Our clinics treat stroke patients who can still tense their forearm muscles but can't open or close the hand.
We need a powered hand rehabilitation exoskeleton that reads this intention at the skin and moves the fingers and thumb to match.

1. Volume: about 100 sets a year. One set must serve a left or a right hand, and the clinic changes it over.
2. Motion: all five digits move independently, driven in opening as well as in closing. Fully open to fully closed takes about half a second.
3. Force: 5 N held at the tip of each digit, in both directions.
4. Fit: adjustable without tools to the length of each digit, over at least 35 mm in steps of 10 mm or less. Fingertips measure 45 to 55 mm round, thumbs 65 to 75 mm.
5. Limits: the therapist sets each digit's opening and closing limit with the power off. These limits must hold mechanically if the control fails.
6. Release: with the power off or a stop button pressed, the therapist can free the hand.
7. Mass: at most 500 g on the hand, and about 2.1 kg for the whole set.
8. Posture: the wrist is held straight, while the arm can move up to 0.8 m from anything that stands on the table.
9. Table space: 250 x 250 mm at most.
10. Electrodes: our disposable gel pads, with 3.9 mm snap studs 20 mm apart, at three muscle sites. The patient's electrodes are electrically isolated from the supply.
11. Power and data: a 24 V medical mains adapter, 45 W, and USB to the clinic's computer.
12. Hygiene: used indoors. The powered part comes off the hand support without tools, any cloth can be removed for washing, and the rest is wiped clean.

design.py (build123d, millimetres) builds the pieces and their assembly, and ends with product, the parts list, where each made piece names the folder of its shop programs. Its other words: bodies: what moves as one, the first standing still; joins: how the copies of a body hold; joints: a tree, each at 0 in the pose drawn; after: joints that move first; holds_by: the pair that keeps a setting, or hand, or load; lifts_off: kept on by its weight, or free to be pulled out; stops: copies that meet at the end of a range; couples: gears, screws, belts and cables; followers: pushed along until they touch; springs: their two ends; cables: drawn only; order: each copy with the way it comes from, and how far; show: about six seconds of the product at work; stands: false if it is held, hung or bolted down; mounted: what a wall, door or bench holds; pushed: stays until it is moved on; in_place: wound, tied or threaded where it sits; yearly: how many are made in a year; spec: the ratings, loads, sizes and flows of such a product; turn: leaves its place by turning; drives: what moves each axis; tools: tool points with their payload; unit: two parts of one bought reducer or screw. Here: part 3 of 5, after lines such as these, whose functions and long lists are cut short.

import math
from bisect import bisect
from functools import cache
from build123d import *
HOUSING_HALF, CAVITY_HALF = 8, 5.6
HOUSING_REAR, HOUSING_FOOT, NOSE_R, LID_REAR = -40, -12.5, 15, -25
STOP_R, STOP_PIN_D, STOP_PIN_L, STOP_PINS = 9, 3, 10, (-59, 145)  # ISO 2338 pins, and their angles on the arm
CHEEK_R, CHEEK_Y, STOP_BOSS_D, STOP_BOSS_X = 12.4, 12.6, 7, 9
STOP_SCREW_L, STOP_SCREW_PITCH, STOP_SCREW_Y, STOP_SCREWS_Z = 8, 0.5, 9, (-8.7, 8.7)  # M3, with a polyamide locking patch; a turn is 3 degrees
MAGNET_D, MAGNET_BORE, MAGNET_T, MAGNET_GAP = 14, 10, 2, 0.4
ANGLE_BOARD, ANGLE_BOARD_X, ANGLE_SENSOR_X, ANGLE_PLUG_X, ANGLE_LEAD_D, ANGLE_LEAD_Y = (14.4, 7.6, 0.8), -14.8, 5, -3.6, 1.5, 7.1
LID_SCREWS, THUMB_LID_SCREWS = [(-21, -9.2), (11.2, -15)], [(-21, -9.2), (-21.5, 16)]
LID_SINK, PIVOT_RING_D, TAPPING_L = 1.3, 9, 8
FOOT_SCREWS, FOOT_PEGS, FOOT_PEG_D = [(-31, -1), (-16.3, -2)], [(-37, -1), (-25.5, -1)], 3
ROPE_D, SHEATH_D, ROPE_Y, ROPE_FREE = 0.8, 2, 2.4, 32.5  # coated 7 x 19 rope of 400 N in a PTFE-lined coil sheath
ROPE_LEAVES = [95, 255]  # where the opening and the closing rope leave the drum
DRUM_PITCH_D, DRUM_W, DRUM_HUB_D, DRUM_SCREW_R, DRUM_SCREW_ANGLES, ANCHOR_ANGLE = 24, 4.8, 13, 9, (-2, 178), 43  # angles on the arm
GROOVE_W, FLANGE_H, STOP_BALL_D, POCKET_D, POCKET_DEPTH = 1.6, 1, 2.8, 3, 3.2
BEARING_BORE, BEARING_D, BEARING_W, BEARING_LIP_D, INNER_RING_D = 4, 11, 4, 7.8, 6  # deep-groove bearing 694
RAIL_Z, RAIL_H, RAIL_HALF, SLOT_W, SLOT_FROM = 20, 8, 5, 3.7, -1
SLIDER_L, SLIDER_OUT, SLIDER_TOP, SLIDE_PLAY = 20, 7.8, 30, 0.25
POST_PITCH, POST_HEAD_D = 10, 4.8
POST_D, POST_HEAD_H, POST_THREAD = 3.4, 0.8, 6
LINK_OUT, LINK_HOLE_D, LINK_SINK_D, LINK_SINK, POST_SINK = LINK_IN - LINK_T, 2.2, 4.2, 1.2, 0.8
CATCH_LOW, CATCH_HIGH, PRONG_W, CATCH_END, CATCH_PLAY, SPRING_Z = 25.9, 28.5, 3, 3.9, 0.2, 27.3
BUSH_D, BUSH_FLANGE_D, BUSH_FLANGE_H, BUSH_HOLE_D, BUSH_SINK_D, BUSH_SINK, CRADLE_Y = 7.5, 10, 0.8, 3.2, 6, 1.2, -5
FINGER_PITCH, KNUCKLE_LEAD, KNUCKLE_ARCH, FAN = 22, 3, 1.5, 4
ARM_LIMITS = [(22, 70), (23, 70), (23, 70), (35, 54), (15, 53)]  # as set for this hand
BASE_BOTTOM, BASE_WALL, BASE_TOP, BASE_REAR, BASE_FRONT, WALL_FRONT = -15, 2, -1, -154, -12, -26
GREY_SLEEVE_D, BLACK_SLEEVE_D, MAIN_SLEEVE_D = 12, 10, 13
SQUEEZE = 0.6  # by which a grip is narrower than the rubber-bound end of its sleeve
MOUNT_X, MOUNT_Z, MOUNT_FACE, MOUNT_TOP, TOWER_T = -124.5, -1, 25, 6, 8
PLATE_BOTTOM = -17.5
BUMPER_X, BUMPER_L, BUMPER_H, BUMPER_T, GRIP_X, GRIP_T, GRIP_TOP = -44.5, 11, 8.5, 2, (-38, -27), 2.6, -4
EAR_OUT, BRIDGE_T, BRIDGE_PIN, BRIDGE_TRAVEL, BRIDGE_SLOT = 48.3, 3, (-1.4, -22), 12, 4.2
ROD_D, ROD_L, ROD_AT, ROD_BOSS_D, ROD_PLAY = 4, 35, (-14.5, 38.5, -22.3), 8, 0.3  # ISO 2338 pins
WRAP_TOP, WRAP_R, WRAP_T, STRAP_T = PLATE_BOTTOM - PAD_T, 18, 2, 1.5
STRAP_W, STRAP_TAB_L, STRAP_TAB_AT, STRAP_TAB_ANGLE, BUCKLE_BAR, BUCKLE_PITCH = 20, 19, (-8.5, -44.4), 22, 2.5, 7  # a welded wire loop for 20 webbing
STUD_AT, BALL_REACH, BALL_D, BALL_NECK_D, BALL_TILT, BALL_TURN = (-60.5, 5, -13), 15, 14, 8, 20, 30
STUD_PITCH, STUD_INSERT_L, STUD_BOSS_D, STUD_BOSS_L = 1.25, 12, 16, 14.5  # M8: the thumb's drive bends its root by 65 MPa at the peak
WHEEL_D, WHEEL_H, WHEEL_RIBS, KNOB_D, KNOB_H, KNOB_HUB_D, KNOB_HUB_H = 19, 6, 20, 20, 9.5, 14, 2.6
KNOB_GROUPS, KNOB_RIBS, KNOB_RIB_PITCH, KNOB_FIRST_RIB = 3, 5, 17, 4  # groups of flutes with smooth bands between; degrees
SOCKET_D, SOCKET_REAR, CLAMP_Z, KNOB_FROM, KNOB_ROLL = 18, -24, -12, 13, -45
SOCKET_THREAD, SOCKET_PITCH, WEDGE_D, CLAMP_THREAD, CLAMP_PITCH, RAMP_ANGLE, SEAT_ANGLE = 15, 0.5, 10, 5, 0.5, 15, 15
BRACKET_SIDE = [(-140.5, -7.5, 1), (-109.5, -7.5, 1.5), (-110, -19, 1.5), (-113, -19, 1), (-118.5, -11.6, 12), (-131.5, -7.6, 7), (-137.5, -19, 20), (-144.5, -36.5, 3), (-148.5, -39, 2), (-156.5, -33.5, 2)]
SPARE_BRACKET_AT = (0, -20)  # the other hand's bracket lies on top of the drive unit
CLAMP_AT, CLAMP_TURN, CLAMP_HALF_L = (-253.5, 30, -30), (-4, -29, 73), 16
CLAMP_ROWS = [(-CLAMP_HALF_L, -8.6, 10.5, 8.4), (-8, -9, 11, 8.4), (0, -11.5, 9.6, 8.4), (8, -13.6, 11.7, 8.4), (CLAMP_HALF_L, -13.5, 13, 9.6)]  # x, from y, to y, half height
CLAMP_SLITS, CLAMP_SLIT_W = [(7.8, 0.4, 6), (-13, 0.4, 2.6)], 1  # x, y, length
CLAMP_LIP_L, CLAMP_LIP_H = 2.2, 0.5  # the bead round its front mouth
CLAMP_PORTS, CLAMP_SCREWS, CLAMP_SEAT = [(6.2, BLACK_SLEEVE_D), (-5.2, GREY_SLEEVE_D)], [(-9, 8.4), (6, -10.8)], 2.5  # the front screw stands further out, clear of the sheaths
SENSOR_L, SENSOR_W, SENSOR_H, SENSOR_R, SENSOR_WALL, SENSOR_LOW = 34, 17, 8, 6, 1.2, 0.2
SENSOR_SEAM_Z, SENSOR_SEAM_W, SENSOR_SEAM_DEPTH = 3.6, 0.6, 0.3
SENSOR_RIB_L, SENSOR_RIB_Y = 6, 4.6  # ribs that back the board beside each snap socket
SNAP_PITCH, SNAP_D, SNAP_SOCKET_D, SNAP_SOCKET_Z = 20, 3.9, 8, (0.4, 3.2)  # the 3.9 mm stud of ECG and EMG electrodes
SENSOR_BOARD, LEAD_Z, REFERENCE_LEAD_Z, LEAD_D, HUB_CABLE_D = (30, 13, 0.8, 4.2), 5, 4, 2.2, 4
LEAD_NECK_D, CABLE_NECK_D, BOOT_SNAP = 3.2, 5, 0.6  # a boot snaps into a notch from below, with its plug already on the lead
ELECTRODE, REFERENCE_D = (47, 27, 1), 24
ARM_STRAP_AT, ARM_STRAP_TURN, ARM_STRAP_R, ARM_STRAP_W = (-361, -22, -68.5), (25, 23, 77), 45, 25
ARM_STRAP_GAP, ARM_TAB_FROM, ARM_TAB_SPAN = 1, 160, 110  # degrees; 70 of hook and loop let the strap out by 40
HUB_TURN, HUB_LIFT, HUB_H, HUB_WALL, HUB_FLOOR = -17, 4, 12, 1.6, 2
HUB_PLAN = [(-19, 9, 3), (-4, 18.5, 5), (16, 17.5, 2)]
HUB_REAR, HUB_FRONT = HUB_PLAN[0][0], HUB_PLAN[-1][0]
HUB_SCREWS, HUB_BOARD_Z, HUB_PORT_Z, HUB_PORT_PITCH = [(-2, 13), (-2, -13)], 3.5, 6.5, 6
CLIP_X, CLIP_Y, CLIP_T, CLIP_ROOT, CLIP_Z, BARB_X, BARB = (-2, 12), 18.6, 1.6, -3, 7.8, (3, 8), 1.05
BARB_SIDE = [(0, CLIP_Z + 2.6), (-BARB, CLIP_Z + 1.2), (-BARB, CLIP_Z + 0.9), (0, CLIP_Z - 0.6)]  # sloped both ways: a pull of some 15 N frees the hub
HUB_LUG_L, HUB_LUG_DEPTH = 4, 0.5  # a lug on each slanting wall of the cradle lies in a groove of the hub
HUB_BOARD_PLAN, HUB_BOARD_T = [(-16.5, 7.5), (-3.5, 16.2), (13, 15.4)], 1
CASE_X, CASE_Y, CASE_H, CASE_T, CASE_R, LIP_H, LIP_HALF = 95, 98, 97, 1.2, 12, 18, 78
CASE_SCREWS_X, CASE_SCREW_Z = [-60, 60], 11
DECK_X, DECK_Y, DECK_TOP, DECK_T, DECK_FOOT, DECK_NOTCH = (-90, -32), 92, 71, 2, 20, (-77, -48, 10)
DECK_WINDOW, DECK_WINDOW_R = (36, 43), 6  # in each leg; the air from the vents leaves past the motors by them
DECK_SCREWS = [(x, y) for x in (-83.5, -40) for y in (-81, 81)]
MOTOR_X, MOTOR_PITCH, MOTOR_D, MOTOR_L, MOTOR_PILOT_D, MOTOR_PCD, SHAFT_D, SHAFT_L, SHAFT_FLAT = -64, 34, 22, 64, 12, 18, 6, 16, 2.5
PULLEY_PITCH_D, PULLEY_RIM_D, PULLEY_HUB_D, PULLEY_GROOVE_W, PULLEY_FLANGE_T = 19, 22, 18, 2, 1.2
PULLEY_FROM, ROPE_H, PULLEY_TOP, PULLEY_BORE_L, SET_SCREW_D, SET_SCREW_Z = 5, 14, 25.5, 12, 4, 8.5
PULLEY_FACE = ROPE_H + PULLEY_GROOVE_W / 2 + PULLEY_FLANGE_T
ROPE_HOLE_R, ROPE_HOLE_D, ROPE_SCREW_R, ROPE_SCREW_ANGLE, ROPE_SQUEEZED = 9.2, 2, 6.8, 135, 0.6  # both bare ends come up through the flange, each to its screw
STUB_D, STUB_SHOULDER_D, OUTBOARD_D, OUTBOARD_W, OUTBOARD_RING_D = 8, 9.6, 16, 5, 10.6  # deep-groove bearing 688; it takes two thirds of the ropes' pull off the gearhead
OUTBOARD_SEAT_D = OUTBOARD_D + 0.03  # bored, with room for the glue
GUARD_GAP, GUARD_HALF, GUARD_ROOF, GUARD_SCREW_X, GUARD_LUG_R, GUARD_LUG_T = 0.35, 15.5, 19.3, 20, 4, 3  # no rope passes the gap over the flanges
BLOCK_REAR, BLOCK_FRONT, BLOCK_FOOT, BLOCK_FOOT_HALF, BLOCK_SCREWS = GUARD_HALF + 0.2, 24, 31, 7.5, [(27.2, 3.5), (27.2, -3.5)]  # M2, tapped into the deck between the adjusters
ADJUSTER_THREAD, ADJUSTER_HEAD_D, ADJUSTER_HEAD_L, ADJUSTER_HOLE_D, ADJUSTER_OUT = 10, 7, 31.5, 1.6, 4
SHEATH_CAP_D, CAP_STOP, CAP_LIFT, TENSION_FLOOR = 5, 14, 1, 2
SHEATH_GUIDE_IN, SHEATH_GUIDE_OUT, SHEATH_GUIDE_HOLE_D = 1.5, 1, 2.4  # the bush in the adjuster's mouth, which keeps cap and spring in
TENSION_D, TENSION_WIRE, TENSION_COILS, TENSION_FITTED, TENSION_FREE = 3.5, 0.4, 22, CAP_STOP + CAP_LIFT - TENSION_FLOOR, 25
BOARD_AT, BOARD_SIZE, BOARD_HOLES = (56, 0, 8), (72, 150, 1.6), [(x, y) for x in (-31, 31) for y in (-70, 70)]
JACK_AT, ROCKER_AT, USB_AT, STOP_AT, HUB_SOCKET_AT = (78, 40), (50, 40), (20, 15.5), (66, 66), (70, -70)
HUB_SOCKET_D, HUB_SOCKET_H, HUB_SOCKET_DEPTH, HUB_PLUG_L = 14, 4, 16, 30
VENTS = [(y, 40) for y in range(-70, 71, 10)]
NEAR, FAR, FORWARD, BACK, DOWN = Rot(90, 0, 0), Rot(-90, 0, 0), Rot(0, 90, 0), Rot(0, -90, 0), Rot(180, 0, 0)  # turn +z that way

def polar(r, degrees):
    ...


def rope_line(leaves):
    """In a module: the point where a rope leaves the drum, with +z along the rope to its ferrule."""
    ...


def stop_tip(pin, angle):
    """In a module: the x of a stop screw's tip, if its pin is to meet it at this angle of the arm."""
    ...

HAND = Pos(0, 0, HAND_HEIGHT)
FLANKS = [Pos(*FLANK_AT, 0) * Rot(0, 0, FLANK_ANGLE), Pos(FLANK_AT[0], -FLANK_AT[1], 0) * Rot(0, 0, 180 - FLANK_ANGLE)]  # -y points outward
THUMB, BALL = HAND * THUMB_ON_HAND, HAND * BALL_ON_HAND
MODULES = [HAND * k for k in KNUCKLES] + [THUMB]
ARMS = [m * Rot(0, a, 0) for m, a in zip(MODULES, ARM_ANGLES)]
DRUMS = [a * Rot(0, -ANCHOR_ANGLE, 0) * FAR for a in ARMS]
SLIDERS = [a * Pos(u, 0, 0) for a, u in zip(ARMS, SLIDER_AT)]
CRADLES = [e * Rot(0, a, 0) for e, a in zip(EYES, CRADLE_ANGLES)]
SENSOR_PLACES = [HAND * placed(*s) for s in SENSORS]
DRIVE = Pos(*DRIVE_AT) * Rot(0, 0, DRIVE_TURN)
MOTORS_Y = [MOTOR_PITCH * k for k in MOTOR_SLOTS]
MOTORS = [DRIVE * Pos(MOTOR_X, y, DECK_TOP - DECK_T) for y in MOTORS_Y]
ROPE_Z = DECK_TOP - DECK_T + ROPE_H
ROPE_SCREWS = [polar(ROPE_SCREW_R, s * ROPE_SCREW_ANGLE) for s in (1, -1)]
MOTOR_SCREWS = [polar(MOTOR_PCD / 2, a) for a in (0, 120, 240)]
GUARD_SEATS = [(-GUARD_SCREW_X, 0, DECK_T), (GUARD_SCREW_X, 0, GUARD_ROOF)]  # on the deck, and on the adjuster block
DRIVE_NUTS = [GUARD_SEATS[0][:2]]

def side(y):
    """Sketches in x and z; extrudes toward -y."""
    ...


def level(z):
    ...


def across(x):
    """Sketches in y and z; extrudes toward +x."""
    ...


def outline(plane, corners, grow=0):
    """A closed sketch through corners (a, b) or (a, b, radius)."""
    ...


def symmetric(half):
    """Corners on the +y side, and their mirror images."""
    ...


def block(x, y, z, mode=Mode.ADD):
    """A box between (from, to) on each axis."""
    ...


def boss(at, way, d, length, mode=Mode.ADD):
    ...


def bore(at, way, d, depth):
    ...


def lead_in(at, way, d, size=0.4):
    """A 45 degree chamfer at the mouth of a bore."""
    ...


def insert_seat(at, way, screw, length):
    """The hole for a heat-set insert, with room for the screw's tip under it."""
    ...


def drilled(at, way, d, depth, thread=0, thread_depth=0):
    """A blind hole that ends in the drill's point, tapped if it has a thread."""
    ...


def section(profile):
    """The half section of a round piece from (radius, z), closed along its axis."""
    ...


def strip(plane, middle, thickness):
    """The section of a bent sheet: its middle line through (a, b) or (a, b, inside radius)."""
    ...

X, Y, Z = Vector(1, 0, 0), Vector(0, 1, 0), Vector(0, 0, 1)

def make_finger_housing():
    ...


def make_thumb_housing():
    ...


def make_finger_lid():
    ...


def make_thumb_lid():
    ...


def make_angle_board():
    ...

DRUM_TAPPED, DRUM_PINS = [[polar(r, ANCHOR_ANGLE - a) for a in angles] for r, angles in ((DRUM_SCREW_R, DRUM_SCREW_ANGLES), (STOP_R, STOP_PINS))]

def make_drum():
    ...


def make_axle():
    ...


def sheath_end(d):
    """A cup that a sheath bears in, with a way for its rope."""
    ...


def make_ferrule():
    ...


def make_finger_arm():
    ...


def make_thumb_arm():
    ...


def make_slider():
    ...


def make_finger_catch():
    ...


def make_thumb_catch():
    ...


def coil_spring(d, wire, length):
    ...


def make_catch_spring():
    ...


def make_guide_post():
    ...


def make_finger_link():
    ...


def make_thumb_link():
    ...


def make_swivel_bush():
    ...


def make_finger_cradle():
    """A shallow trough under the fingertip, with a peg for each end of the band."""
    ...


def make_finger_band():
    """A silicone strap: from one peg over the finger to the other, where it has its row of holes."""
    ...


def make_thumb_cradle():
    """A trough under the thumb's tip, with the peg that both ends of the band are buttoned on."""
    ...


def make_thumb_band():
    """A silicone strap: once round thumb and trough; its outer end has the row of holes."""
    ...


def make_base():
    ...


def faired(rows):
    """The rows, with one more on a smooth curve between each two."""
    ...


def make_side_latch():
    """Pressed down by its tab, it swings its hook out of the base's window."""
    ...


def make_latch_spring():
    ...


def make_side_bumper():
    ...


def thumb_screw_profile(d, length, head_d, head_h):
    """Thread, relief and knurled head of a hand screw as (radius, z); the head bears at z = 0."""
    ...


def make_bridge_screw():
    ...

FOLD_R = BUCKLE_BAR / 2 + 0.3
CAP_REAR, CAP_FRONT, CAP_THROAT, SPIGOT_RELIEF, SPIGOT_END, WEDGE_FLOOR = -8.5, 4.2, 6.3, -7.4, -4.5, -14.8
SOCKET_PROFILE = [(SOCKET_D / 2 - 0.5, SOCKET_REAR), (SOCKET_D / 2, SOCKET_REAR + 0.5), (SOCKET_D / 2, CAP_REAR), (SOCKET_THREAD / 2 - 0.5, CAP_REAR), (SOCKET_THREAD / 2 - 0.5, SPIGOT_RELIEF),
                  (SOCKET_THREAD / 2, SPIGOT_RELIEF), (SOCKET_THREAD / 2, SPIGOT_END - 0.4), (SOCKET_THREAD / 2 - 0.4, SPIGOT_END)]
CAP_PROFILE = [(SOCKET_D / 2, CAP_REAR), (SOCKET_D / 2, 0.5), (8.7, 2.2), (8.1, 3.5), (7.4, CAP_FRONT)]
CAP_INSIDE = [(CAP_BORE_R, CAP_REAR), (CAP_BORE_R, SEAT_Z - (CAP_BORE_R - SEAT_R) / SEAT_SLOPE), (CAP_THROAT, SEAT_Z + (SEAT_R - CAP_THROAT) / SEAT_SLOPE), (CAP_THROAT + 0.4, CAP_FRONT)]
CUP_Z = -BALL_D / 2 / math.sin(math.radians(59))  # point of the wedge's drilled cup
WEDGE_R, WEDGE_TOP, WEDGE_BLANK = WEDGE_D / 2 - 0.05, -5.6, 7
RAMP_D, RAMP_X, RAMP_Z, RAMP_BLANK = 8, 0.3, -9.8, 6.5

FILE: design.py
RAMP_SQUEEZE = 0.2  # it goes on by so much as wedge, ball and cap give under the clamping force
RAMP_FACE, RAMP_BACK = Plane(Pos(0, 0, RAMP_Z) * Rot(0, -RAMP_ANGLE, 0)), (WEDGE_D - RAMP_D) / 2 - RAMP_X
TEE_W, TEE_HALF, TEE_FROM = 2.5, 1.4, -0.4  # the ramp's T-slot, which also keeps it from turning
DOG_D, DOG_L, DOG_TIP_D, DOG_NECK_D, DOG_NECK_L = 3.4, 2.3, 1.6, 2.2, 3  # the screw's head in that slot
CLAMP_TIP, CLAMP_RELIEF, CLAMP_COLLAR_D, CLAMP_END = TEE_FROM, 9.5, 8, KNOB_FROM + 6
DOG_END, DOG_NECK_END = CLAMP_TIP + DOG_L, CLAMP_TIP + DOG_L + DOG_NECK_L
CLAMP_CREST, CLAMP_BACK = DOG_NECK_END + 0.5, RAMP_BACK + TEE_W - DOG_L
CLAMP_SCREW_PROFILE = [(DOG_TIP_D / 2, CLAMP_TIP), (DOG_D / 2, CLAMP_TIP + 0.3), (DOG_D / 2, DOG_END), (DOG_NECK_D / 2, DOG_END), (DOG_NECK_D / 2, DOG_NECK_END), (CLAMP_THREAD / 2 - 0.5, DOG_NECK_END),
                       (CLAMP_THREAD / 2, CLAMP_CREST), (CLAMP_THREAD / 2, CLAMP_RELIEF), (2.1, CLAMP_RELIEF), (2.1, CLAMP_RELIEF + 1.5),
                       (CLAMP_COLLAR_D / 2, CLAMP_RELIEF + 1.5), (CLAMP_COLLAR_D / 2, KNOB_FROM), (3.04, KNOB_FROM), (3.04, CLAMP_END - 0.4), (2.6, CLAMP_END)]


def make_ball_socket():
    with BuildPart() as socket:
        revolve(section(SOCKET_PROFILE), Axis.Z)
        bore((0, 0, SPIGOT_END), -Z, WEDGE_D, SPIGOT_END - WEDGE_FLOOR)
        lead_in((0, 0, SPIGOT_END), -Z, WEDGE_D, 0.8)
        bore((0, 0, SOCKET_REAR), Z, 4, WEDGE_FLOOR - SOCKET_REAR)
        bore((0, 0, CLAMP_Z), X, CLAMP_THREAD, SOCKET_D)
    return socket.part


def make_socket_cap():
    with BuildPart() as cap:
        revolve(outline(Plane.XZ, CAP_PROFILE + CAP_INSIDE[::-1]), Axis.Z)
        bore((0, 0, CAP_REAR), Z, SOCKET_THREAD, SPIGOT_END - CAP_REAR + 0.5)
    return cap.part


def make_ball_wedge():
    with BuildPart() as wedge:
        boss((0, 0, WEDGE_TOP), -Z, 2 * WEDGE_R, WEDGE_BLANK)
        split(bisect_by=RAMP_FACE, keep=Keep.TOP)
        with Locations((0, 0, CUP_Z)):
            Cone(0, 3 * math.tan(math.radians(59)), 3, align=(Align.CENTER, Align.CENTER, Align.MIN), mode=Mode.SUBTRACT)
    return wedge.part


def make_clamp_ramp():
    with BuildPart() as ramp:
        boss((RAMP_X, 0, WEDGE_FLOOR), Z, RAMP_D, RAMP_BLANK)
        split(bisect_by=RAMP_FACE, keep=Keep.BOTTOM)
        middle = TEE_FROM + TEE_W / 2
        with BuildSketch(level(WEDGE_FLOOR)):
            SlotCenterPoint((middle, 0), (middle, TEE_HALF), TEE_W)
            with Locations((middle, 0)):
                Rectangle(RAMP_D, TEE_W, align=(Align.MIN, Align.CENTER))
        extrude(amount=RAMP_BLANK, mode=Mode.SUBTRACT)
    return ramp.part


BALL_STUD_END, BALL_THREAD_FROM, BALL_FLAT, STUD_CHAMFER = BALL_REACH + STUD_INSERT_L, 8.5, 0.1 - BALL_D / 2, 0.8


def make_ball_stud():
    with BuildPart() as stud:
        Sphere(BALL_D / 2)
        revolve(section([(BALL_NECK_D / 2, 0), (BALL_NECK_D / 2, BALL_STUD_END - STUD_CHAMFER), (BALL_NECK_D / 2 - STUD_CHAMFER, BALL_STUD_END)]), Axis.Z)
        block((-5, 5), (-5, 5), (-BALL_D, BALL_FLAT), Mode.SUBTRACT)
    return stud.part


def make_clamp_screw():
    with BuildPart() as screw:
        revolve(section(CLAMP_SCREW_PROFILE), Axis.Z)
    return screw.part


def ribbed_wheel(d, height, flutes):
    with BuildPart() as wheel:
        boss((0, 0, 0), Z, d, height)
        chamfer(edges().filter_by(GeomType.CIRCLE), 0.6)
        with Locations([polar(d / 2 + 0.1, a) for a in flutes]):
            Cylinder(0.85, height, align=(Align.CENTER, Align.CENTER, Align.MIN), mode=Mode.SUBTRACT)
    return wheel.part


def make_clamp_knob():
    with BuildPart() as knob:
        add(ribbed_wheel(KNOB_D, KNOB_H, [KNOB_FIRST_RIB + 360 * group / KNOB_GROUPS + k * KNOB_RIB_PITCH for group in range(KNOB_GROUPS) for k in range(KNOB_RIBS)]))
        boss((0, 0, 0), -Z, KNOB_HUB_D, KNOB_HUB_H)
        bore((0, 0, 0), -Z, CLAMP_COLLAR_D + 0.4, KNOB_HUB_H)
        bore((0, 0, 0), Z, 6, CLAMP_END - KNOB_FROM + 0.5)
    return knob.part


def make_lock_wheel():
    with BuildPart() as wheel:
        add(ribbed_wheel(WHEEL_D, WHEEL_H, range(0, 360, 360 // WHEEL_RIBS)))
        bore((0, 0, 0), Z, BALL_NECK_D + 1, WHEEL_H)
    return wheel.part


def sleeve_clamp(s):
    """One half of the clamp in which the two sleeves become one."""
    with BuildPart() as half:
        for x, y0, y1, z in faired(CLAMP_ROWS):
            with BuildSketch(across(x)):
                with Locations(((y0 + y1) / 2, 0)):
                    RectangleRounded(y1 - y0, 2 * z, z - 1.4)
        loft()
        with BuildPart():
            with BuildSketch(across(CLAMP_HALF_L)):
                with Locations(((y0 + y1) / 2, 0)):
                    RectangleRounded(y1 - y0 + 2 * CLAMP_LIP_H, 2 * (z + CLAMP_LIP_H), z - 1.4 + CLAMP_LIP_H)
            extrude(amount=-CLAMP_LIP_L)
            fillet(faces().filter_by(Axis.X).edges(), 0.8 * CLAMP_LIP_H)
        for x, y in CLAMP_SCREWS:
            boss((x, y, -7), Z, 6, 12)
        bore((-CLAMP_HALF_L, 0, 0), X, MAIN_SLEEVE_D - SQUEEZE, 12)
        for y, d in CLAMP_PORTS:
            bore((CLAMP_HALF_L, y, 0), -X, d - SQUEEZE, 8)
        with BuildSketch(across(-6)):
            Circle(MAIN_SLEEVE_D / 2 + 0.3)
        with BuildSketch(across(CLAMP_HALF_L - 7)):
            with Locations((0.6, 0)):
                Ellipse(9.6, 6.2)
        loft(mode=Mode.SUBTRACT)
        block((-20, 20), (-20, 20), (0, 10 * s), Mode.INTERSECT)
        with BuildSketch():
            for x, y, length in CLAMP_SLITS:
                with Locations((x, y)):
                    SlotOverall(length, CLAMP_SLIT_W, rotation=90)
        extrude(amount=10 * s, mode=Mode.SUBTRACT)
        for x, y in CLAMP_SCREWS:
            if s > 0:
                bore((x, y, 0), Z, 2.4, 3)
                bore((x, y, CLAMP_SEAT), Z, 4.5, 10)
            else:
                bore((x, y, 0), -Z, 1.7, TAPPING_L - CLAMP_SEAT + 0.6)
    return half.part


def make_clamp_top():
    return sleeve_clamp(1)


def make_clamp_bottom():
    return sleeve_clamp(-1)


# ---------------------------------------------------------------- EMG set
def sensor_plan(z, inset=0):
    with BuildSketch(level(z)) as plan:
        RectangleRounded(SENSOR_L - 2 * inset, SENSOR_W - 2 * inset, SENSOR_R - inset)
    return plan.sketch


def boot_notch(x, y, z, neck):
    """The seat of a boot's neck between two x, open downward."""
    bore((min(x), y, z), X, neck, abs(x[1] - x[0]))
    block(x, (y - (neck - BOOT_SNAP) / 2, y + (neck - BOOT_SNAP) / 2), (0, z), Mode.SUBTRACT)


def boot_tongue(x, y, z, neck):
    """On a floor, the tongue that closes such a notch."""
    block(x, (y - (neck - BOOT_SNAP) / 2 + 0.15, y + (neck - BOOT_SNAP) / 2 - 0.15), z)


def make_sensor_shell():
    with BuildPart() as shell:
        extrude(sensor_plan(SENSOR_LOW), SENSOR_H - SENSOR_LOW)
        fillet(edges().group_by(Axis.Z)[-1], 1.8)
        extrude(sensor_plan(SENSOR_SEAM_Z), SENSOR_SEAM_W, mode=Mode.SUBTRACT)
        extrude(sensor_plan(SENSOR_SEAM_Z, SENSOR_SEAM_DEPTH), SENSOR_SEAM_W)
        boss((1 - SENSOR_L / 2, 0, LEAD_Z), -X, 5, 5)
        with BuildPart(mode=Mode.SUBTRACT):
            extrude(sensor_plan(SENSOR_LOW, SENSOR_WALL), SENSOR_H - 1 - SENSOR_LOW)
            for x in (-SNAP_PITCH / 2, SNAP_PITCH / 2):
                for s in (1, -1):
                    block((x - SENSOR_RIB_L / 2, x + SENSOR_RIB_L / 2), (s * SENSOR_RIB_Y, s * SENSOR_W), (SNAP_SOCKET_Z[1] + SENSOR_BOARD[2], SENSOR_H), Mode.SUBTRACT)
        boot_notch((-SENSOR_L / 2 - 5, 2 - SENSOR_L / 2), 0, LEAD_Z, LEAD_NECK_D)
    return shell.part


def make_sensor_floor():
    """It bears the board all round both snap sockets."""
    with BuildPart() as floor:
        extrude(sensor_plan(SENSOR_LOW, SENSOR_WALL + 0.05), SNAP_SOCKET_Z[1] - SENSOR_LOW)
        block((-SENSOR_L / 2, -SENSOR_BOARD[0] / 2 + 0.1), (-2.3, 2.3), (LEAD_Z - LEAD_NECK_D / 2 - 0.6, LEAD_Z), Mode.SUBTRACT)
        boot_tongue((-SENSOR_L / 2, 1.5 - SENSOR_L / 2), 0, (SENSOR_LOW, LEAD_Z - LEAD_NECK_D / 2 - 0.6), LEAD_NECK_D)
        for x in (-SNAP_PITCH / 2, SNAP_PITCH / 2):
            bore((x, 0, 0), Z, SNAP_SOCKET_D + 0.2, SNAP_SOCKET_Z[1])
    return floor.part


def make_sensor_board():
    length, width, thickness, radius = SENSOR_BOARD
    with BuildPart() as board:
        with BuildSketch():
            RectangleRounded(length, width, radius)
        extrude(amount=thickness)
    return board.part


def hub_lugs():
    """The middles of the hub's two slanting walls, with x along each."""
    a, b = Vector(HUB_PLAN[0][:2]), Vector(HUB_PLAN[1][:2])
    middle, slant = (a + b) / 2, math.degrees(math.atan2((b - a).Y, (b - a).X))
    return [Pos(middle.X, middle.Y) * Rot(0, 0, slant), Pos(middle.X, -middle.Y) * Rot(0, 0, 180 - slant)]


def make_hub_shell():
    with BuildPart() as shell:
        extrude(outline(Plane.XY, symmetric(HUB_PLAN)), HUB_H)
        chamfer(edges().group_by(Axis.Z)[-1], 1.2)
        extrude(outline(Plane.XY, symmetric(HUB_PLAN), -HUB_WALL), HUB_H - HUB_WALL, mode=Mode.SUBTRACT)
        for x, y in HUB_SCREWS:
            boss((x, y, HUB_BOARD_Z + HUB_BOARD_T), Z, 4.8, HUB_H - HUB_BOARD_Z - 2)
            bore((x, y, HUB_BOARD_Z), Z, 1.6, HUB_H - HUB_BOARD_Z - 1)
        for k in range(-2, 3):
            boot_notch((HUB_FRONT - HUB_WALL, HUB_FRONT), HUB_PORT_PITCH * k, HUB_PORT_Z, LEAD_NECK_D)
        boot_notch((HUB_REAR, HUB_REAR + HUB_WALL), 0, HUB_PORT_Z, CABLE_NECK_D)
        for s in (1, -1):
            block((BARB_X[0] - 0.4, BARB_X[1] + 0.4), (s * (CLIP_Y - BARB - 0.1), s * 20), (CLIP_Z - 0.1, HUB_H), Mode.SUBTRACT)
        with Locations(hub_lugs()):
            block((-HUB_LUG_L / 2 - 0.2, HUB_LUG_L / 2 + 0.2), (-HUB_LUG_DEPTH - 0.15, 1), (0, HUB_H), Mode.SUBTRACT)
    return shell.part


def make_hub_floor():
    with BuildPart() as floor:
        extrude(outline(Plane.XY, symmetric(HUB_PLAN), -HUB_WALL - 0.2), HUB_FLOOR)
        for k in range(-2, 3):
            boot_tongue((HUB_FRONT - HUB_WALL, HUB_FRONT), HUB_PORT_PITCH * k, (0, HUB_PORT_Z - LEAD_NECK_D / 2 - 0.3), LEAD_NECK_D)
            boot_tongue((HUB_FRONT - HUB_WALL - 1, HUB_FRONT), HUB_PORT_PITCH * k, (0, HUB_FLOOR), LEAD_NECK_D)
        boot_tongue((HUB_REAR, HUB_REAR + HUB_WALL), 0, (0, HUB_PORT_Z - CABLE_NECK_D / 2 - 0.3), CABLE_NECK_D)
        boot_tongue((HUB_REAR, HUB_REAR + HUB_WALL + 1), 0, (0, HUB_FLOOR), CABLE_NECK_D)
        for x, y in HUB_SCREWS:
            boss((x, y, HUB_FLOOR), Z, 5.6, HUB_BOARD_Z - HUB_FLOOR)
            bore((x, y, 0), Z, 2.4, HUB_BOARD_Z)
            bore((x, y, 0), Z, 4.4, HUB_FLOOR - 0.1)
    return floor.part


def make_hub_board():
    with BuildPart() as board:
        extrude(outline(Plane.XY, symmetric(HUB_BOARD_PLAN)), HUB_BOARD_T)
        for x, y in HUB_SCREWS:
            bore((x, y, 0), Z, 2.4, HUB_BOARD_T)
    return board.part


def make_hub_cradle():
    """Rides on the arm strap, and holds the hub between two clips."""
    along = Rot(0, 0, -HUB_TURN) * Pos(0, 0, -ARM_STRAP_R - HUB_LIFT)
    with BuildPart() as part:
        extrude(outline(level(-15), symmetric(HUB_PLAN), 1.8), 15 + HUB_H - 2)
        extrude(outline(Plane.XY, symmetric(HUB_PLAN), 0.15), HUB_H, mode=Mode.SUBTRACT)
        with Locations(hub_lugs()):
            block((-HUB_LUG_L / 2, HUB_LUG_L / 2), (-HUB_LUG_DEPTH, 1), (0, HUB_H - 2))
        block((-30, 30), (-6, 6), (0, HUB_H), Mode.SUBTRACT)
        block((13, 30), (-30, 30), (0, HUB_H), Mode.SUBTRACT)
        for s in (1, -1):
            block((CLIP_X[0] - 1, CLIP_X[1] + 1.5), (s * (CLIP_Y - 1.4), s * 30), (CLIP_ROOT, HUB_H), Mode.SUBTRACT)
            block(CLIP_X, (s * (CLIP_Y - 1.4), s * (CLIP_Y + CLIP_T)), (-15, CLIP_ROOT))
            block(CLIP_X, (s * CLIP_Y, s * (CLIP_Y + CLIP_T)), (CLIP_ROOT, BARB_SIDE[0][1]))
            extrude(outline(across(BARB_X[0]), [(s * (CLIP_Y + y), z) for y, z in BARB_SIDE]), BARB_X[1] - BARB_X[0], dir=X)
        with Locations(along):
            Cylinder(ARM_STRAP_R - 1.4, 60, rotation=(0, 90, 0), mode=Mode.SUBTRACT)
        with BuildPart(along, mode=Mode.SUBTRACT):
            # The slot is a little tight on the strap
            Cylinder(ARM_STRAP_R + STRAP_T - 0.15, ARM_STRAP_W + 1, rotation=(0, 90, 0))
            Cylinder(ARM_STRAP_R, ARM_STRAP_W + 1, rotation=(0, 90, 0), mode=Mode.SUBTRACT)
    return part.part


def make_arm_strap():
    with BuildPart() as strap:
        with BuildSketch(across(0)):
            Circle(ARM_STRAP_R + STRAP_T)
            Circle(ARM_STRAP_R, mode=Mode.SUBTRACT)
            Polygon((0, 0), *[polar(2 * ARM_STRAP_R, 180 + s * ARM_STRAP_GAP / 2) for s in (-1, 1)], align=None, mode=Mode.SUBTRACT)
        extrude(amount=ARM_STRAP_W / 2, both=True)
    return strap.part


def make_arm_strap_tab():
    """Sewn to one end of the strap, it closes on the other by hook and loop."""
    with BuildPart() as tab:
        with BuildSketch(across(0)):
            Circle(ARM_STRAP_R + 2 * STRAP_T)
            Circle(ARM_STRAP_R + STRAP_T, mode=Mode.SUBTRACT)
            Polygon((0, 0), *[polar(2 * ARM_STRAP_R, ARM_TAB_FROM + k * ARM_TAB_SPAN / 2) for k in range(3)], align=None, mode=Mode.INTERSECT)
        extrude(amount=ARM_STRAP_W / 2, both=True)
    return tab.part


# ---------------------------------------------------------------- drive unit
def make_case_tray():
    wall, lip, t = CASE_X - CASE_T / 2, CASE_Y - CASE_T / 2, CASE_T
    with BuildPart() as tray:
        extrude(strip(side(0), [(-wall, CASE_H), (-wall, t / 2, t), (wall, t / 2, t), (wall, CASE_H)], t), CASE_Y, both=True)
        extrude(outline(across(0), [(-CASE_Y + 0.3, -1), (CASE_Y - 0.3, -1), (CASE_Y - 0.3, CASE_H - 0.3, CASE_R), (-CASE_Y + 0.3, CASE_H - 0.3, CASE_R)]), CASE_X, both=True, mode=Mode.INTERSECT)
        for s in (1, -1):
            block((-LIP_HALF - 2, LIP_HALF + 2), (s * CASE_Y, s * (CASE_Y - 3 * t)), (0, t), Mode.SUBTRACT)
            extrude(strip(side(0).rotated((0, 0, 90)), [(s * (CASE_Y - 3 * t), t / 2), (s * lip, t / 2, t), (s * lip, LIP_H)], t), LIP_HALF, both=True)
            for x in CASE_SCREWS_X:
                bore((x, s * CASE_Y, CASE_SCREW_Z), -Y * s, 4.2, t)
        for x, y in DECK_SCREWS:
            bore((x, y, 0), Z, 3.4, t)
        for x, y in BOARD_HOLES:
            bore((BOARD_AT[0] + x, y, 0), Z, 4.2, t)
        with BuildSketch(across(CASE_X)):
            with Locations((0, ROPE_Z - 4)):
                Circle(20.3 / 2)
            with Locations(JACK_AT):
                Circle(8.2 / 2)
            with Locations(ROCKER_AT):
                Rectangle(19.2, 12.9)
            with Locations(USB_AT):
                RectangleRounded(14, 13, 1)  # USB type B
        extrude(amount=-t, mode=Mode.SUBTRACT)
        with BuildSketch(across(-CASE_X)):
            with Locations(VENTS):
                SlotOverall(36, 3, rotation=90)
        extrude(amount=t, mode=Mode.SUBTRACT)
    return tray.part


def make_case_cover():
    y, z = CASE_Y + CASE_T / 2, CASE_H + CASE_T / 2
    with BuildPart() as cover:
        extrude(strip(across(0), [(-y, 1), (-y, z, CASE_R), (y, z, CASE_R), (y, 1)], CASE_T), CASE_X + 1, both=True)
        for x in CASE_SCREWS_X:
            bore((x, -2 * CASE_Y, CASE_SCREW_Z), Y, 3.4, 4 * CASE_Y)
        bore((*STOP_AT, CASE_H), Z, 16.2, CASE_T)
        bore((*HUB_SOCKET_AT, CASE_H), Z, HUB_SOCKET_D + 0.2, CASE_T)
    return cover.part


def make_motor_deck():
    y, low, top = DECK_Y - DECK_T / 2, CASE_T + DECK_T / 2, DECK_TOP - DECK_T / 2
    half = [(DECK_Y - DECK_FOOT, low), (y, low, DECK_T), (y, top, DECK_T)]
    with BuildPart() as deck:
        extrude(strip(across(DECK_X[0]), half + [(-a, *rest) for a, *rest in reversed(half)], DECK_T), DECK_X[1] - DECK_X[0])
        # Notches in the feet let the outer motors pass
        block(DECK_NOTCH[:2], (DECK_FOOT - DECK_Y - DECK_NOTCH[2], DECK_Y - DECK_FOOT + DECK_NOTCH[2]), (0, CASE_T + DECK_T), Mode.SUBTRACT)
        with BuildSketch(side(0)):
            with Locations((sum(DECK_X) / 2, (CASE_T + DECK_TOP) / 2)):
                RectangleRounded(*DECK_WINDOW, DECK_WINDOW_R)
        extrude(amount=DECK_Y, both=True, mode=Mode.SUBTRACT)
        for y in MOTORS_Y:
            bore((MOTOR_X, y, DECK_TOP), -Z, MOTOR_PILOT_D + 0.2, DECK_T)
            for a, b in MOTOR_SCREWS:
                bore((MOTOR_X + a, y + b, DECK_TOP), -Z, 2.3, DECK_T)
            for a, b in DRIVE_NUTS:
                bore((MOTOR_X + a, y + b, DECK_TOP), -Z, 4.2, DECK_T)
            for a, b in BLOCK_SCREWS:
                bore((MOTOR_X + a, y + b, DECK_TOP), -Z, 2, DECK_T)
        for x, y in DECK_SCREWS:
            bore((x, y, CASE_T), Z, 4.2, DECK_T)
    return deck.part


def make_pulley_housing():
    """Carries a pulley's outboard bearing, and keeps the ropes in their groove."""
    with BuildPart() as housing:
        boss((0, 0, DECK_T), Z, 2 * GUARD_HALF, PULLEY_TOP - DECK_T)
        block((0, GUARD_HALF), (-GUARD_HALF, GUARD_HALF), (DECK_T, GUARD_ROOF))
        for x, y, z in GUARD_SEATS:
            with BuildSketch(level(z)):
                SlotCenterPoint((x / 2, y), (x, y), 2 * GUARD_LUG_R)
                with Locations((x, y)):
                    Circle(3.4 / 2, mode=Mode.SUBTRACT)
            extrude(amount=GUARD_LUG_T)
        bore((0, 0, DECK_T), Z, PULLEY_RIM_D + 2 * GUARD_GAP, GUARD_ROOF - DECK_T)
        lead_in((0, 0, DECK_T), Z, PULLEY_RIM_D + 2 * GUARD_GAP, 0.6)
        bore((0, 0, PULLEY_TOP), -Z, OUTBOARD_SEAT_D, OUTBOARD_W)
        lead_in((0, 0, PULLEY_TOP), -Z, OUTBOARD_SEAT_D)
        bore((0, 0, GUARD_ROOF), Z, OUTBOARD_D - 2, OUTBOARD_W)
        for y in (-PULLEY_PITCH_D / 2, PULLEY_PITCH_D / 2):
            # The rope's way is open downward from end to end, so that the housing goes on over the taut rope
            block((0, GUARD_HALF), (y - 1, y + 1), (DECK_T, ROPE_H + PULLEY_GROOVE_W / 2), Mode.SUBTRACT)
    return housing.part


def make_adjuster_block():
    """Holds a drive's two adjusters. Its foot is screwed to the deck, and the pulley housing's lug ties its top."""
    with BuildPart() as part:
        block((BLOCK_REAR, BLOCK_FRONT), (-GUARD_HALF, GUARD_HALF), (DECK_T, GUARD_ROOF))
        foot = symmetric([(BLOCK_FRONT, BLOCK_FOOT_HALF), (BLOCK_FOOT, BLOCK_FOOT_HALF, 3)])
        extrude(outline(level(DECK_T), foot), GUARD_LUG_T, dir=Z)
        for x, y in BLOCK_SCREWS:
            bore((x, y, DECK_T), Z, 2.4, GUARD_LUG_T)
        insert_seat(GUARD_SEATS[1], -Z, 3, 4)
        for s in (1, -1):
            insert_seat((BLOCK_FRONT, s * PULLEY_PITCH_D / 2, ROPE_H), -X, 4, 6)
            bore((BLOCK_REAR, s * PULLEY_PITCH_D / 2, ROPE_H), X, 4.3, BLOCK_FRONT - BLOCK_REAR)
    return part.part


ADJUSTER_PROFILE = thumb_screw_profile(4, ADJUSTER_THREAD, ADJUSTER_HEAD_D, ADJUSTER_HEAD_L)


def make_adjuster():
    """A hollow screw that holds the sheath's cap and its spring."""
    with BuildPart() as adjuster:
        revolve(section(ADJUSTER_PROFILE), Axis.Z)
        bore((0, 0, CAP_STOP), Z, SHEATH_CAP_D + 0.1, ADJUSTER_HEAD_L)
        bore((0, 0, TENSION_FLOOR), Z, TENSION_D + 0.2, CAP_STOP)
        bore((0, 0, TENSION_FLOOR), -Z, ADJUSTER_HOLE_D, TENSION_FLOOR + ADJUSTER_THREAD)
    return adjuster.part


def make_sheath_cap():
    return sheath_end(SHEATH_CAP_D)


SHEATH_GUIDE_PROFILE = [(SHEATH_CAP_D / 2 - 0.3, -SHEATH_GUIDE_IN), (SHEATH_CAP_D / 2, 0.3 - SHEATH_GUIDE_IN), (SHEATH_CAP_D / 2, 0), (ADJUSTER_HEAD_D / 2 - 0.6, 0), (ADJUSTER_HEAD_D / 2 - 0.6, SHEATH_GUIDE_OUT)]


def make_sheath_guide():
    with BuildPart() as guide:
        revolve(section(SHEATH_GUIDE_PROFILE), Axis.Z)
        bore((0, 0, -SHEATH_GUIDE_IN), Z, SHEATH_GUIDE_HOLE_D, SHEATH_GUIDE_IN + SHEATH_GUIDE_OUT)
    return guide.part


def make_tension_spring():
    return coil_spring(TENSION_D, TENSION_WIRE, TENSION_FITTED)


PULLEY_RIM, PULLEY_ROOT, PULLEY_GROOVE = PULLEY_RIM_D / 2, (PULLEY_PITCH_D - ROPE_D) / 2, (ROPE_H - PULLEY_GROOVE_W / 2, ROPE_H + PULLEY_GROOVE_W / 2)
PULLEY_PROFILE = [(PULLEY_HUB_D / 2 - 0.3, PULLEY_FROM), (PULLEY_HUB_D / 2, PULLEY_FROM + 0.3), (PULLEY_HUB_D / 2, PULLEY_GROOVE[0] - PULLEY_FLANGE_T), (PULLEY_RIM, PULLEY_GROOVE[0] - PULLEY_FLANGE_T),
                  (PULLEY_RIM, PULLEY_GROOVE[0]), (PULLEY_ROOT, PULLEY_GROOVE[0]), (PULLEY_ROOT, PULLEY_GROOVE[1]), (PULLEY_RIM, PULLEY_GROOVE[1]),
                  (PULLEY_RIM, PULLEY_FACE), (STUB_SHOULDER_D / 2, PULLEY_FACE), (STUB_SHOULDER_D / 2, PULLEY_TOP - OUTBOARD_W), (STUB_D / 2, PULLEY_TOP - OUTBOARD_W),
                  (STUB_D / 2, PULLEY_TOP - 0.5), (STUB_D / 2 - 0.5, PULLEY_TOP)]


def make_pulley():
    with BuildPart() as pulley:
        revolve(section(PULLEY_PROFILE), Axis.Z)
        drilled((0, 0, PULLEY_FROM), Z, SHAFT_D - 0.2, PULLEY_BORE_L + 0.6)
        bore((0, 0, PULLEY_FROM), Z, SHAFT_D, PULLEY_BORE_L)
        lead_in((0, 0, PULLEY_FROM), Z, SHAFT_D, 0.3)
        bore((0, 0, SET_SCREW_Z), X, SET_SCREW_D, PULLEY_HUB_D)
        drilled((-ROPE_HOLE_R, 0, PULLEY_FACE), -Z, ROPE_HOLE_D, PULLEY_FACE - ROPE_H)
        for x, y in ROPE_SCREWS:
            bore((x, y, PULLEY_FACE), -Z, 2, PULLEY_FACE - PULLEY_FROM)
    return pulley.part


def make_control_board():
    with BuildPart() as board:
        Box(*BOARD_SIZE, align=(Align.CENTER, Align.CENTER, Align.MIN))
        for x, y in BOARD_HOLES:
            bore((x, y, 0), Z, 3.2, BOARD_SIZE[2])
    return board.part


# ---------------------------------------------------------------- bought pieces
def round_piece(profile, hole=0):
    with BuildPart() as piece:
        revolve(section(profile), Axis.Z)
        if hole:
            bore((0, 0, profile[0][1]), Z, hole, profile[-1][1] - profile[0][1])
    return piece.part


def screw(d, length, head, key):
    """A screw with its head given as (radius, z), and a hexagon socket."""
    with BuildPart() as piece:
        revolve(section([(0.4 * d, -length), (d / 2, 0.12 * d - length), *head]), Axis.Z)
        with BuildSketch(level(head[-1][1])):
            RegularPolygon(key / 2, 6, major_radius=False)
        extrude(amount=-0.4 * d, mode=Mode.SUBTRACT)
    return piece.part


def cap_screw(length):
    return screw(2, length, [(1, 0), (1.9, 0), (1.9, 1.8), (1.75, 2)], 1.5)

def button_screw(d, length):
    return screw(d, length, [(d / 2, 0), (0.95 * d, 0), (0.95 * d, 0.08 * d), (0.75 * d, 0.36 * d), (0.42 * d, 0.55 * d)], 0.63 * d)


def countersunk_screw(d, length):
    return screw(d, length, [(d / 2, -0.62 * d), (1.12 * d, 0)], 0.65 * d)


def tapping_screw(length):
    with BuildPart() as piece:
        revolve(section([(0.2, -length), (1.1, 1.76 - length), (1.1, 0), (2.1, 0), (2.1, 1.06), (1.4, 1.83)]), Axis.Z)
        for turn in (0, 90):
            with Locations((0, 0, 1.83)):
                Box(2.2, 0.5, 2, rotation=(0, 0, turn), mode=Mode.SUBTRACT)
    return piece.part


def insert(d, length):
    return round_piece([((d + 1) / 2, -length), ((d + 1) / 2, 0)], d)


def dowel(d, length):
    return round_piece([(0.4 * d, 0), (d / 2, 0.1 * d), (d / 2, length - 0.1 * d), (0.4 * d, length)])


def nut(d, flats, height):
    with BuildPart() as piece:
        with BuildSketch():
            RegularPolygon(flats / 2, 6, major_radius=False)
            Circle(d / 2, mode=Mode.SUBTRACT)
        extrude(amount=height)
    return piece.part


def make_set_screw():
    return screw(SET_SCREW_D, 5, [(SET_SCREW_D / 2, 0)], 2)


def outer_ring_of(d, width, inner_ring):
    shield, land = inner_ring / 2 + 0.05, d / 2 - 0.2 * width
    with BuildPart() as ring:
        revolve(outline(Plane.XZ, [(shield, 0.3), (land, 0.3), (land, 0), (d / 2, 0), (d / 2, width), (land, width), (land, width - 0.3), (shield, width - 0.3)]), Axis.Z)
    return ring.part


def make_stop_ball():
    with BuildPart() as ball:
        Sphere(STOP_BALL_D / 2)
        bore((0, -STOP_BALL_D, 0), Y, ROPE_D + 0.2, 2 * STOP_BALL_D)
    return ball.part


def make_gearmotor():
    """Encoder, motor and planetary gearhead; z = 0 is the gearhead's face."""
    r = MOTOR_D / 2
    with BuildPart() as motor:
        revolve(section([(r - 0.5, -MOTOR_L), (r - 0.5, 7 - MOTOR_L), (r, 7 - MOTOR_L), (r, -31), (r - 0.4, -30.5), (r, -30), (r, 0), (MOTOR_PILOT_D / 2, 0), (MOTOR_PILOT_D / 2, DECK_T)]), Axis.Z)
        block((r - 2, r + 3), (-5, 5), (1 - MOTOR_L, 6 - MOTOR_L))
        bore((0, 0, DECK_T), -Z, SHAFT_D + 0.05, DECK_T + 8)
        for x, y in MOTOR_SCREWS:
            bore((x, y, 0), -Z, 2, 5)
    return motor.part


def make_gearmotor_shaft():
    with BuildPart() as shaft:
        revolve(section([(SHAFT_D / 2, -8), (SHAFT_D / 2, SHAFT_L - 0.4), (SHAFT_D / 2 - 0.4, SHAFT_L)]), Axis.Z)
        block((-SHAFT_D, -SHAFT_FLAT), (-3, 3), (6, SHAFT_L), Mode.SUBTRACT)
    return shaft.part


def gland(thread, flats, hole):
    with BuildPart() as piece:
        revolve(section([(thread / 2, -8), (thread / 2, 7), (flats / 2 + 0.8, 7), (flats / 2 + 0.8, 17), (thread / 2, 22)]), Axis.Z)
        add(nut(thread - 1, flats, 3.5))
        bore((0, 0, -8), Z, hole, 30)
    return piece.part


def make_buckle():
    with BuildSketch(side(-STRAP_T - FOLD_R)) as middle:
        with Locations((0, BUCKLE_PITCH / 2)):
            RectangleRounded(STRAP_W + BUCKLE_BAR + 2, BUCKLE_PITCH, BUCKLE_BAR)
    wire = middle.sketch.wire()
    with BuildPart() as buckle:
        with BuildSketch(Plane(wire @ 0, z_dir=wire % 0)):
            Circle(BUCKLE_BAR / 2)
        sweep(path=wire)
    return buckle.part


def make_hub_socket():
    r = HUB_SOCKET_D / 2
    with BuildPart() as socket:
        revolve(section([(r - 1.5, -HUB_SOCKET_DEPTH), (r - 1.5, -10), (r, -10), (r, 0), (r + 2.2, 0), (r + 2.2, HUB_SOCKET_H - 1), (r + 1.2, HUB_SOCKET_H)]), Axis.Z)
        bore((0, 0, HUB_SOCKET_H), -Z, 10, 12)
    return socket.part


def make_rocker_switch():
    with BuildPart() as switch:
        block((-10.5, 10.5), (-7.5, 7.5), (0, 2))
        block((-9.5, 9.5), (-6.35, 6.35), (-11, 0))
        extrude(outline(side(0), [(-8.3, 2), (8.3, 2), (8.3, 5), (-8.3, 3)]), 5, both=True)
        for x in (-3.5, 3.5):
            block((x - 0.4, x + 0.4), (-2.4, 2.4), (-17, -11))
    return switch.part


def snap_stud():
    return round_piece([(1.6, 0), (1.6, 1.2), (SNAP_D / 2, 1.6), (SNAP_D / 2, 2.2), (1.3, 2.8)])


def make_electrode():
    length, width, thickness = ELECTRODE
    with BuildPart() as pad:
        with BuildSketch():
            RectangleRounded(length, width, width / 2 - 1.5)
        extrude(amount=-thickness)
        with Locations((-SNAP_PITCH / 2, 0), (SNAP_PITCH / 2, 0)):
            add(snap_stud())
    return pad.part


def make_reference_electrode():
    with BuildPart() as pad:
        boss((0, 0, 0), -Z, REFERENCE_D, ELECTRODE[2])
        add(snap_stud())
    return pad.part


def snap_cavity():
    return round_piece([(1.62, 0), (1.62, 1.2), (2, 1.6), (2, 2.85)])


def make_snap_socket():
    with BuildPart() as socket:
        boss((0, 0, SNAP_SOCKET_Z[0]), Z, SNAP_SOCKET_D, SNAP_SOCKET_Z[1] - SNAP_SOCKET_Z[0])
        add(snap_cavity(), mode=Mode.SUBTRACT)
    return socket.part


def make_reference_snap():
    with BuildPart() as head:
        revolve(section([(6, 0.4), (6, 5), (4.5, 6.5)]), Axis.Z)
        boss((0, 0, REFERENCE_LEAD_Z), -X, 4, 14)
        add(snap_cavity(), mode=Mode.SUBTRACT)
    return head.part


def boot_spigot(d, wall):
    """The neck of a strain relief, and the bead that snaps behind the wall."""
    return [(d / 2, -wall - 0.7), (d / 2 + 0.4, -wall - 0.2), (d / 2 + 0.4, -wall), (d / 2, -wall), (d / 2, 0)]


def boot(spigot_d, wall, root_d, tip_d, length, hole, ribs):
    """A ribbed strain relief; z = 0 bears on the wall that its spigot passes."""
    profile = boot_spigot(spigot_d, wall)
    for k in range(ribs):
        r, z, step = (root_d + (tip_d - root_d) * k / (ribs - 1)) / 2, length * k / ribs, length / ribs
        profile += [(r, z), (r, z + 0.65 * step), (r - 0.45, z + 0.65 * step), (r - 0.45, z + step)]
    return round_piece(profile, hole)


def make_hub_boot():
    """A square ribbed strain relief; five stand side by side."""
    with BuildPart() as piece:
        revolve(section(boot_spigot(LEAD_NECK_D, HUB_WALL)), Axis.Z)
        block((-2.3, 2.3), (-2.2, 2.2), (0, 10))
        for k in range(5):
            block((-3, 3), (-2.9, 2.9), (2 * k, 2 * k + 1.3))
        bore((0, 0, -3), Z, LEAD_D, 13)
    return piece.part


# ---------------------------------------------------------------- places of repeated pieces
LID_SEATS = [m * Pos(x, LID_SINK - HOUSING_HALF, z) * NEAR for m, screws in zip(MODULES, [LID_SCREWS] * 4 + [THUMB_LID_SCREWS]) for x, z in screws]
FERRULES = [m * rope_line(leaves) * Pos(0, 0, ROPE_FREE) for m in MODULES for leaves in ROPE_LEAVES]
POSTS = [s * Pos(x, 0, RAIL_Z) for s in SLIDERS for x in (-POST_PITCH / 2, POST_PITCH / 2)]
BEARINGS = [d * Pos(0, 0, z) for d in DRUMS for z in (0, -BEARING_W)]
ANGLE_BOARDS = [m * Pos(ANGLE_BOARD_X, CAVITY_HALF, 0) * FAR for m in MODULES]
STOP_INSERTS = [m * Pos(STOP_BOSS_X, STOP_SCREW_Y, z) * FORWARD for m in MODULES for z in STOP_SCREWS_Z]
STOP_SCREWS = [m * Pos(stop_tip(pin, a) + STOP_SCREW_L, STOP_SCREW_Y, z) * FORWARD for m, limits in zip(MODULES, ARM_LIMITS) for pin, a, z in zip(STOP_PINS, limits, STOP_SCREWS_Z)]
DRUM_BALLS = [d * Pos(DRUM_PITCH_D / 2 - 0.4, 0, DRUM_W / 2) for d in DRUMS]
OUTBOARDS = [m * Pos(0, 0, PULLEY_TOP - OUTBOARD_W) for m in MOTORS]
LEG = Vector(BRACKET_SIDE[0][:2]) - Vector(BRACKET_SIDE[-1][:2])
SPARE_BRACKET = DRIVE * Pos(*SPARE_BRACKET_AT, CASE_H + CASE_T) * Rot(0, 180 + math.degrees(math.atan2(LEG.Y, LEG.X)), 0) * Pos(-BRACKET_SIDE[0][0], 0, -BRACKET_SIDE[0][1])  # it lies on the back of its leg
BRIDGE_PINS = [HAND * Pos(BRIDGE_PIN[0], s * EAR_OUT, BRIDGE_PIN[1]) * way for s, way in ((-1, NEAR), (1, FAR))]
MOUNTS = [HAND * Pos(MOUNT_X, s * MOUNT_FACE, MOUNT_Z) * way for s, way in ((-1, NEAR), (1, FAR))]
KNOB = BALL * Pos(0, 0, CLAMP_Z) * FORWARD
CASE_SIDES = [DRIVE * Pos(x, s * CASE_Y, CASE_SCREW_Z) * way for s, way in ((-1, NEAR), (1, FAR)) for x in CASE_SCREWS_X]
JACK, ROCKER = DRIVE * Pos(CASE_X, *JACK_AT) * FORWARD, DRIVE * Pos(CASE_X, *ROCKER_AT) * FORWARD * Rot(0, 0, 90)
STOP, HUB_SOCKET = DRIVE * Pos(*STOP_AT, CASE_H + CASE_T), DRIVE * Pos(*HUB_SOCKET_AT, CASE_H + CASE_T)
BOARD = DRIVE * Pos(*BOARD_AT)
SENSOR_BOOTS = [s * Pos(-SENSOR_L / 2 - 4, 0, LEAD_Z) * BACK for s in SENSOR_PLACES]
BUMPERS = [HAND * flank * Pos(s * BUMPER_X, -GRIP_T, PLATE_BOTTOM) * NEAR for flank, s in zip(FLANKS, (1, -1))]

if __name__ == "__main__":
    housing, lid, drum, axle, ferrule = make_finger_housing(), make_finger_lid(), make_drum(), make_axle(), make_ferrule()
    finger_arm, slider, catch, spring, post = make_finger_arm(), make_slider(), make_finger_catch(), make_catch_spring(), make_guide_post()
    finger_link, bush, finger_cradle, finger_band = make_finger_link(), make_swivel_bush(), make_finger_cradle(), make_finger_band()
    latch, latch_spring, bumper, bridge_screw, stop_ball = make_side_latch(), make_latch_spring(), make_side_bumper(), make_bridge_screw(), make_stop_ball()
    sensor_shell, sensor_floor, sensor_board, snap_socket = make_sensor_shell(), make_sensor_floor(), make_sensor_board(), make_snap_socket()
    electrode, reference, reference_snap = make_electrode(), make_reference_electrode(), make_reference_snap()
    sensor_boot, hub_boot = boot(LEAD_NECK_D, 4 + SENSOR_WALL, 4.4, 3.6, 11, LEAD_D, 4), make_hub_boot()
    motor, shaft, pulley, adjuster, set_screw = make_gearmotor(), make_gearmotor_shaft(), make_pulley(), make_adjuster(), make_set_screw()
    pulley_housing, adjuster_block, sheath_cap, sheath_guide, tension_spring = make_pulley_housing(), make_adjuster_block(), make_sheath_cap(), make_sheath_guide(), make_tension_spring()
    stop_pin, rod = dowel(STOP_PIN_D, STOP_PIN_L), dowel(ROD_D, ROD_L)
    stop_screw, magnet, angle_board = screw(3, STOP_SCREW_L, [(1.5, 0)], 1.5), round_piece([(MAGNET_D / 2, 0), (MAGNET_D / 2, MAGNET_T)], MAGNET_BORE), make_angle_board()
    outer_ring, inner_ring = outer_ring_of(BEARING_D, BEARING_W, INNER_RING_D), round_piece([(INNER_RING_D / 2, 0), (INNER_RING_D / 2, BEARING_W)], BEARING_BORE)
    outboard_outer, outboard_inner = outer_ring_of(OUTBOARD_D, OUTBOARD_W, OUTBOARD_RING_D), round_piece([(OUTBOARD_RING_D / 2, 0), (OUTBOARD_RING_D / 2, OUTBOARD_W)], STUB_D)
    latch_pin = round_piece([(0.85, 0), (1, 0.4), (1, 19.6), (0.85, 20)], 1.2)
    clinch_nut, standoff = round_piece([(2.1, -0.9), (2.1, 0), (3.15, 0), (3.15, 1.5)], 3), round_piece([(2.1, 0), (2.1, BOARD_AT[2])], 3)
    foot, lock_nut = round_piece([(5.05, -4), (6, 0)]), nut(4, 7, 2)
    m2_cap, m2_long = cap_screw(6), countersunk_screw(2, 8)
    m3_flat, m3_flat_long, m3_button, m3_long, tapping = countersunk_screw(3, 8), countersunk_screw(3, 12), button_screw(3, 6), button_screw(3, 8), tapping_screw(TAPPING_L)
    m2_insert, m3_insert, m4_insert = insert(2, 4), insert(3, 4), insert(4, 6)

    assembly = Compound(children=[
        *[m * housing for m in MODULES[:4]],  # Finger housing
        THUMB * make_thumb_housing(),  # Thumb housing-1
        *[m * lid for m in MODULES[:4]],  # Finger lid
        THUMB * make_thumb_lid(),  # Thumb lid-1
        *[s * tapping for s in LID_SEATS],  # Lid screw
        *[m * Pos(*at, HOUSING_FOOT) * DOWN * m3_insert for m in MODULES for at in FOOT_SCREWS],  # Housing insert
        *[m * Pos(*at, BASE_BOTTOM - KNUCKLE_ARCH * (k in (1, 2))) * DOWN * m3_flat for k, m in enumerate(MODULES) for at in FOOT_SCREWS],  # Housing screw
        *[m * FAR * axle for m in MODULES],  # Axle
        *[m * Pos(0, CHEEK_Y, 0) * FAR * m2_long for m in MODULES],  # Axle screw
        *[f * ferrule for f in FERRULES],  # Ferrule
        *[d * drum for d in DRUMS],  # Drum
        *[b * outer_ring for b in BEARINGS],  # Bearing outer ring
        *[b * inner_ring for b in BEARINGS],  # Bearing inner ring
        *[d * Pos(x, y, -RAIL_HALF) * DOWN * m2_long for d in DRUMS for x, y in DRUM_TAPPED],  # Drum screw
        *[d * Pos(x, y, 0) * stop_pin for d in DRUMS for x, y in DRUM_PINS],  # Stop pin
        *[s * m3_insert for s in STOP_INSERTS],  # Stop insert
        *[s * stop_screw for s in STOP_SCREWS],  # Stop screw
        *[d * Pos(0, 0, DRUM_W) * magnet for d in DRUMS],  # Ring magnet
        *[b * angle_board for b in ANGLE_BOARDS],  # Angle board
        *[b * stop_ball for b in DRUM_BALLS],  # Stop ball
        *[a * finger_arm for a in ARMS[:4]],  # Finger arm
        ARMS[4] * make_thumb_arm(),  # Thumb arm-1
        *[s * slider for s in SLIDERS],  # Slider
        *[s * catch for s in SLIDERS[:4]],  # Finger catch
        SLIDERS[4] * make_thumb_catch(),  # Thumb catch-1
        *[s * Pos(0, 0, SPRING_Z) * NEAR * spring for s in SLIDERS],  # Catch spring
        *[p * Pos(0, SLIDER_OUT - POST_HEAD_H, 0) * NEAR * post for p in POSTS],  # Guide post
        *[p * Pos(0, LINK_OUT + LINK_SINK, 0) * NEAR * m2_cap for p in POSTS],  # Link screw
        *[s * finger_link for s in SLIDERS[:4]],  # Finger link
        SLIDERS[4] * make_thumb_link(),  # Thumb link-1
        *[c * Pos(0, LINK_OUT, 0) * FAR * bush for c in CRADLES],  # Swivel bush
        *[c * Pos(0, LINK_OUT + BUSH_SINK, 0) * NEAR * m3_button for c in CRADLES],  # Swivel screw
        *[c * Pos(0, CRADLE_Y, 0) * NEAR * m3_insert for c in CRADLES],  # Cradle insert
        *[c * finger_cradle for c in CRADLES[:4]],  # Finger cradle
        CRADLES[4] * make_thumb_cradle(),  # Thumb cradle-1
        *[c * finger_band for c in CRADLES[:4]],  # Finger band
        CRADLES[4] * make_thumb_band(),  # Thumb band-1
        HAND * make_base(),  # Base-1
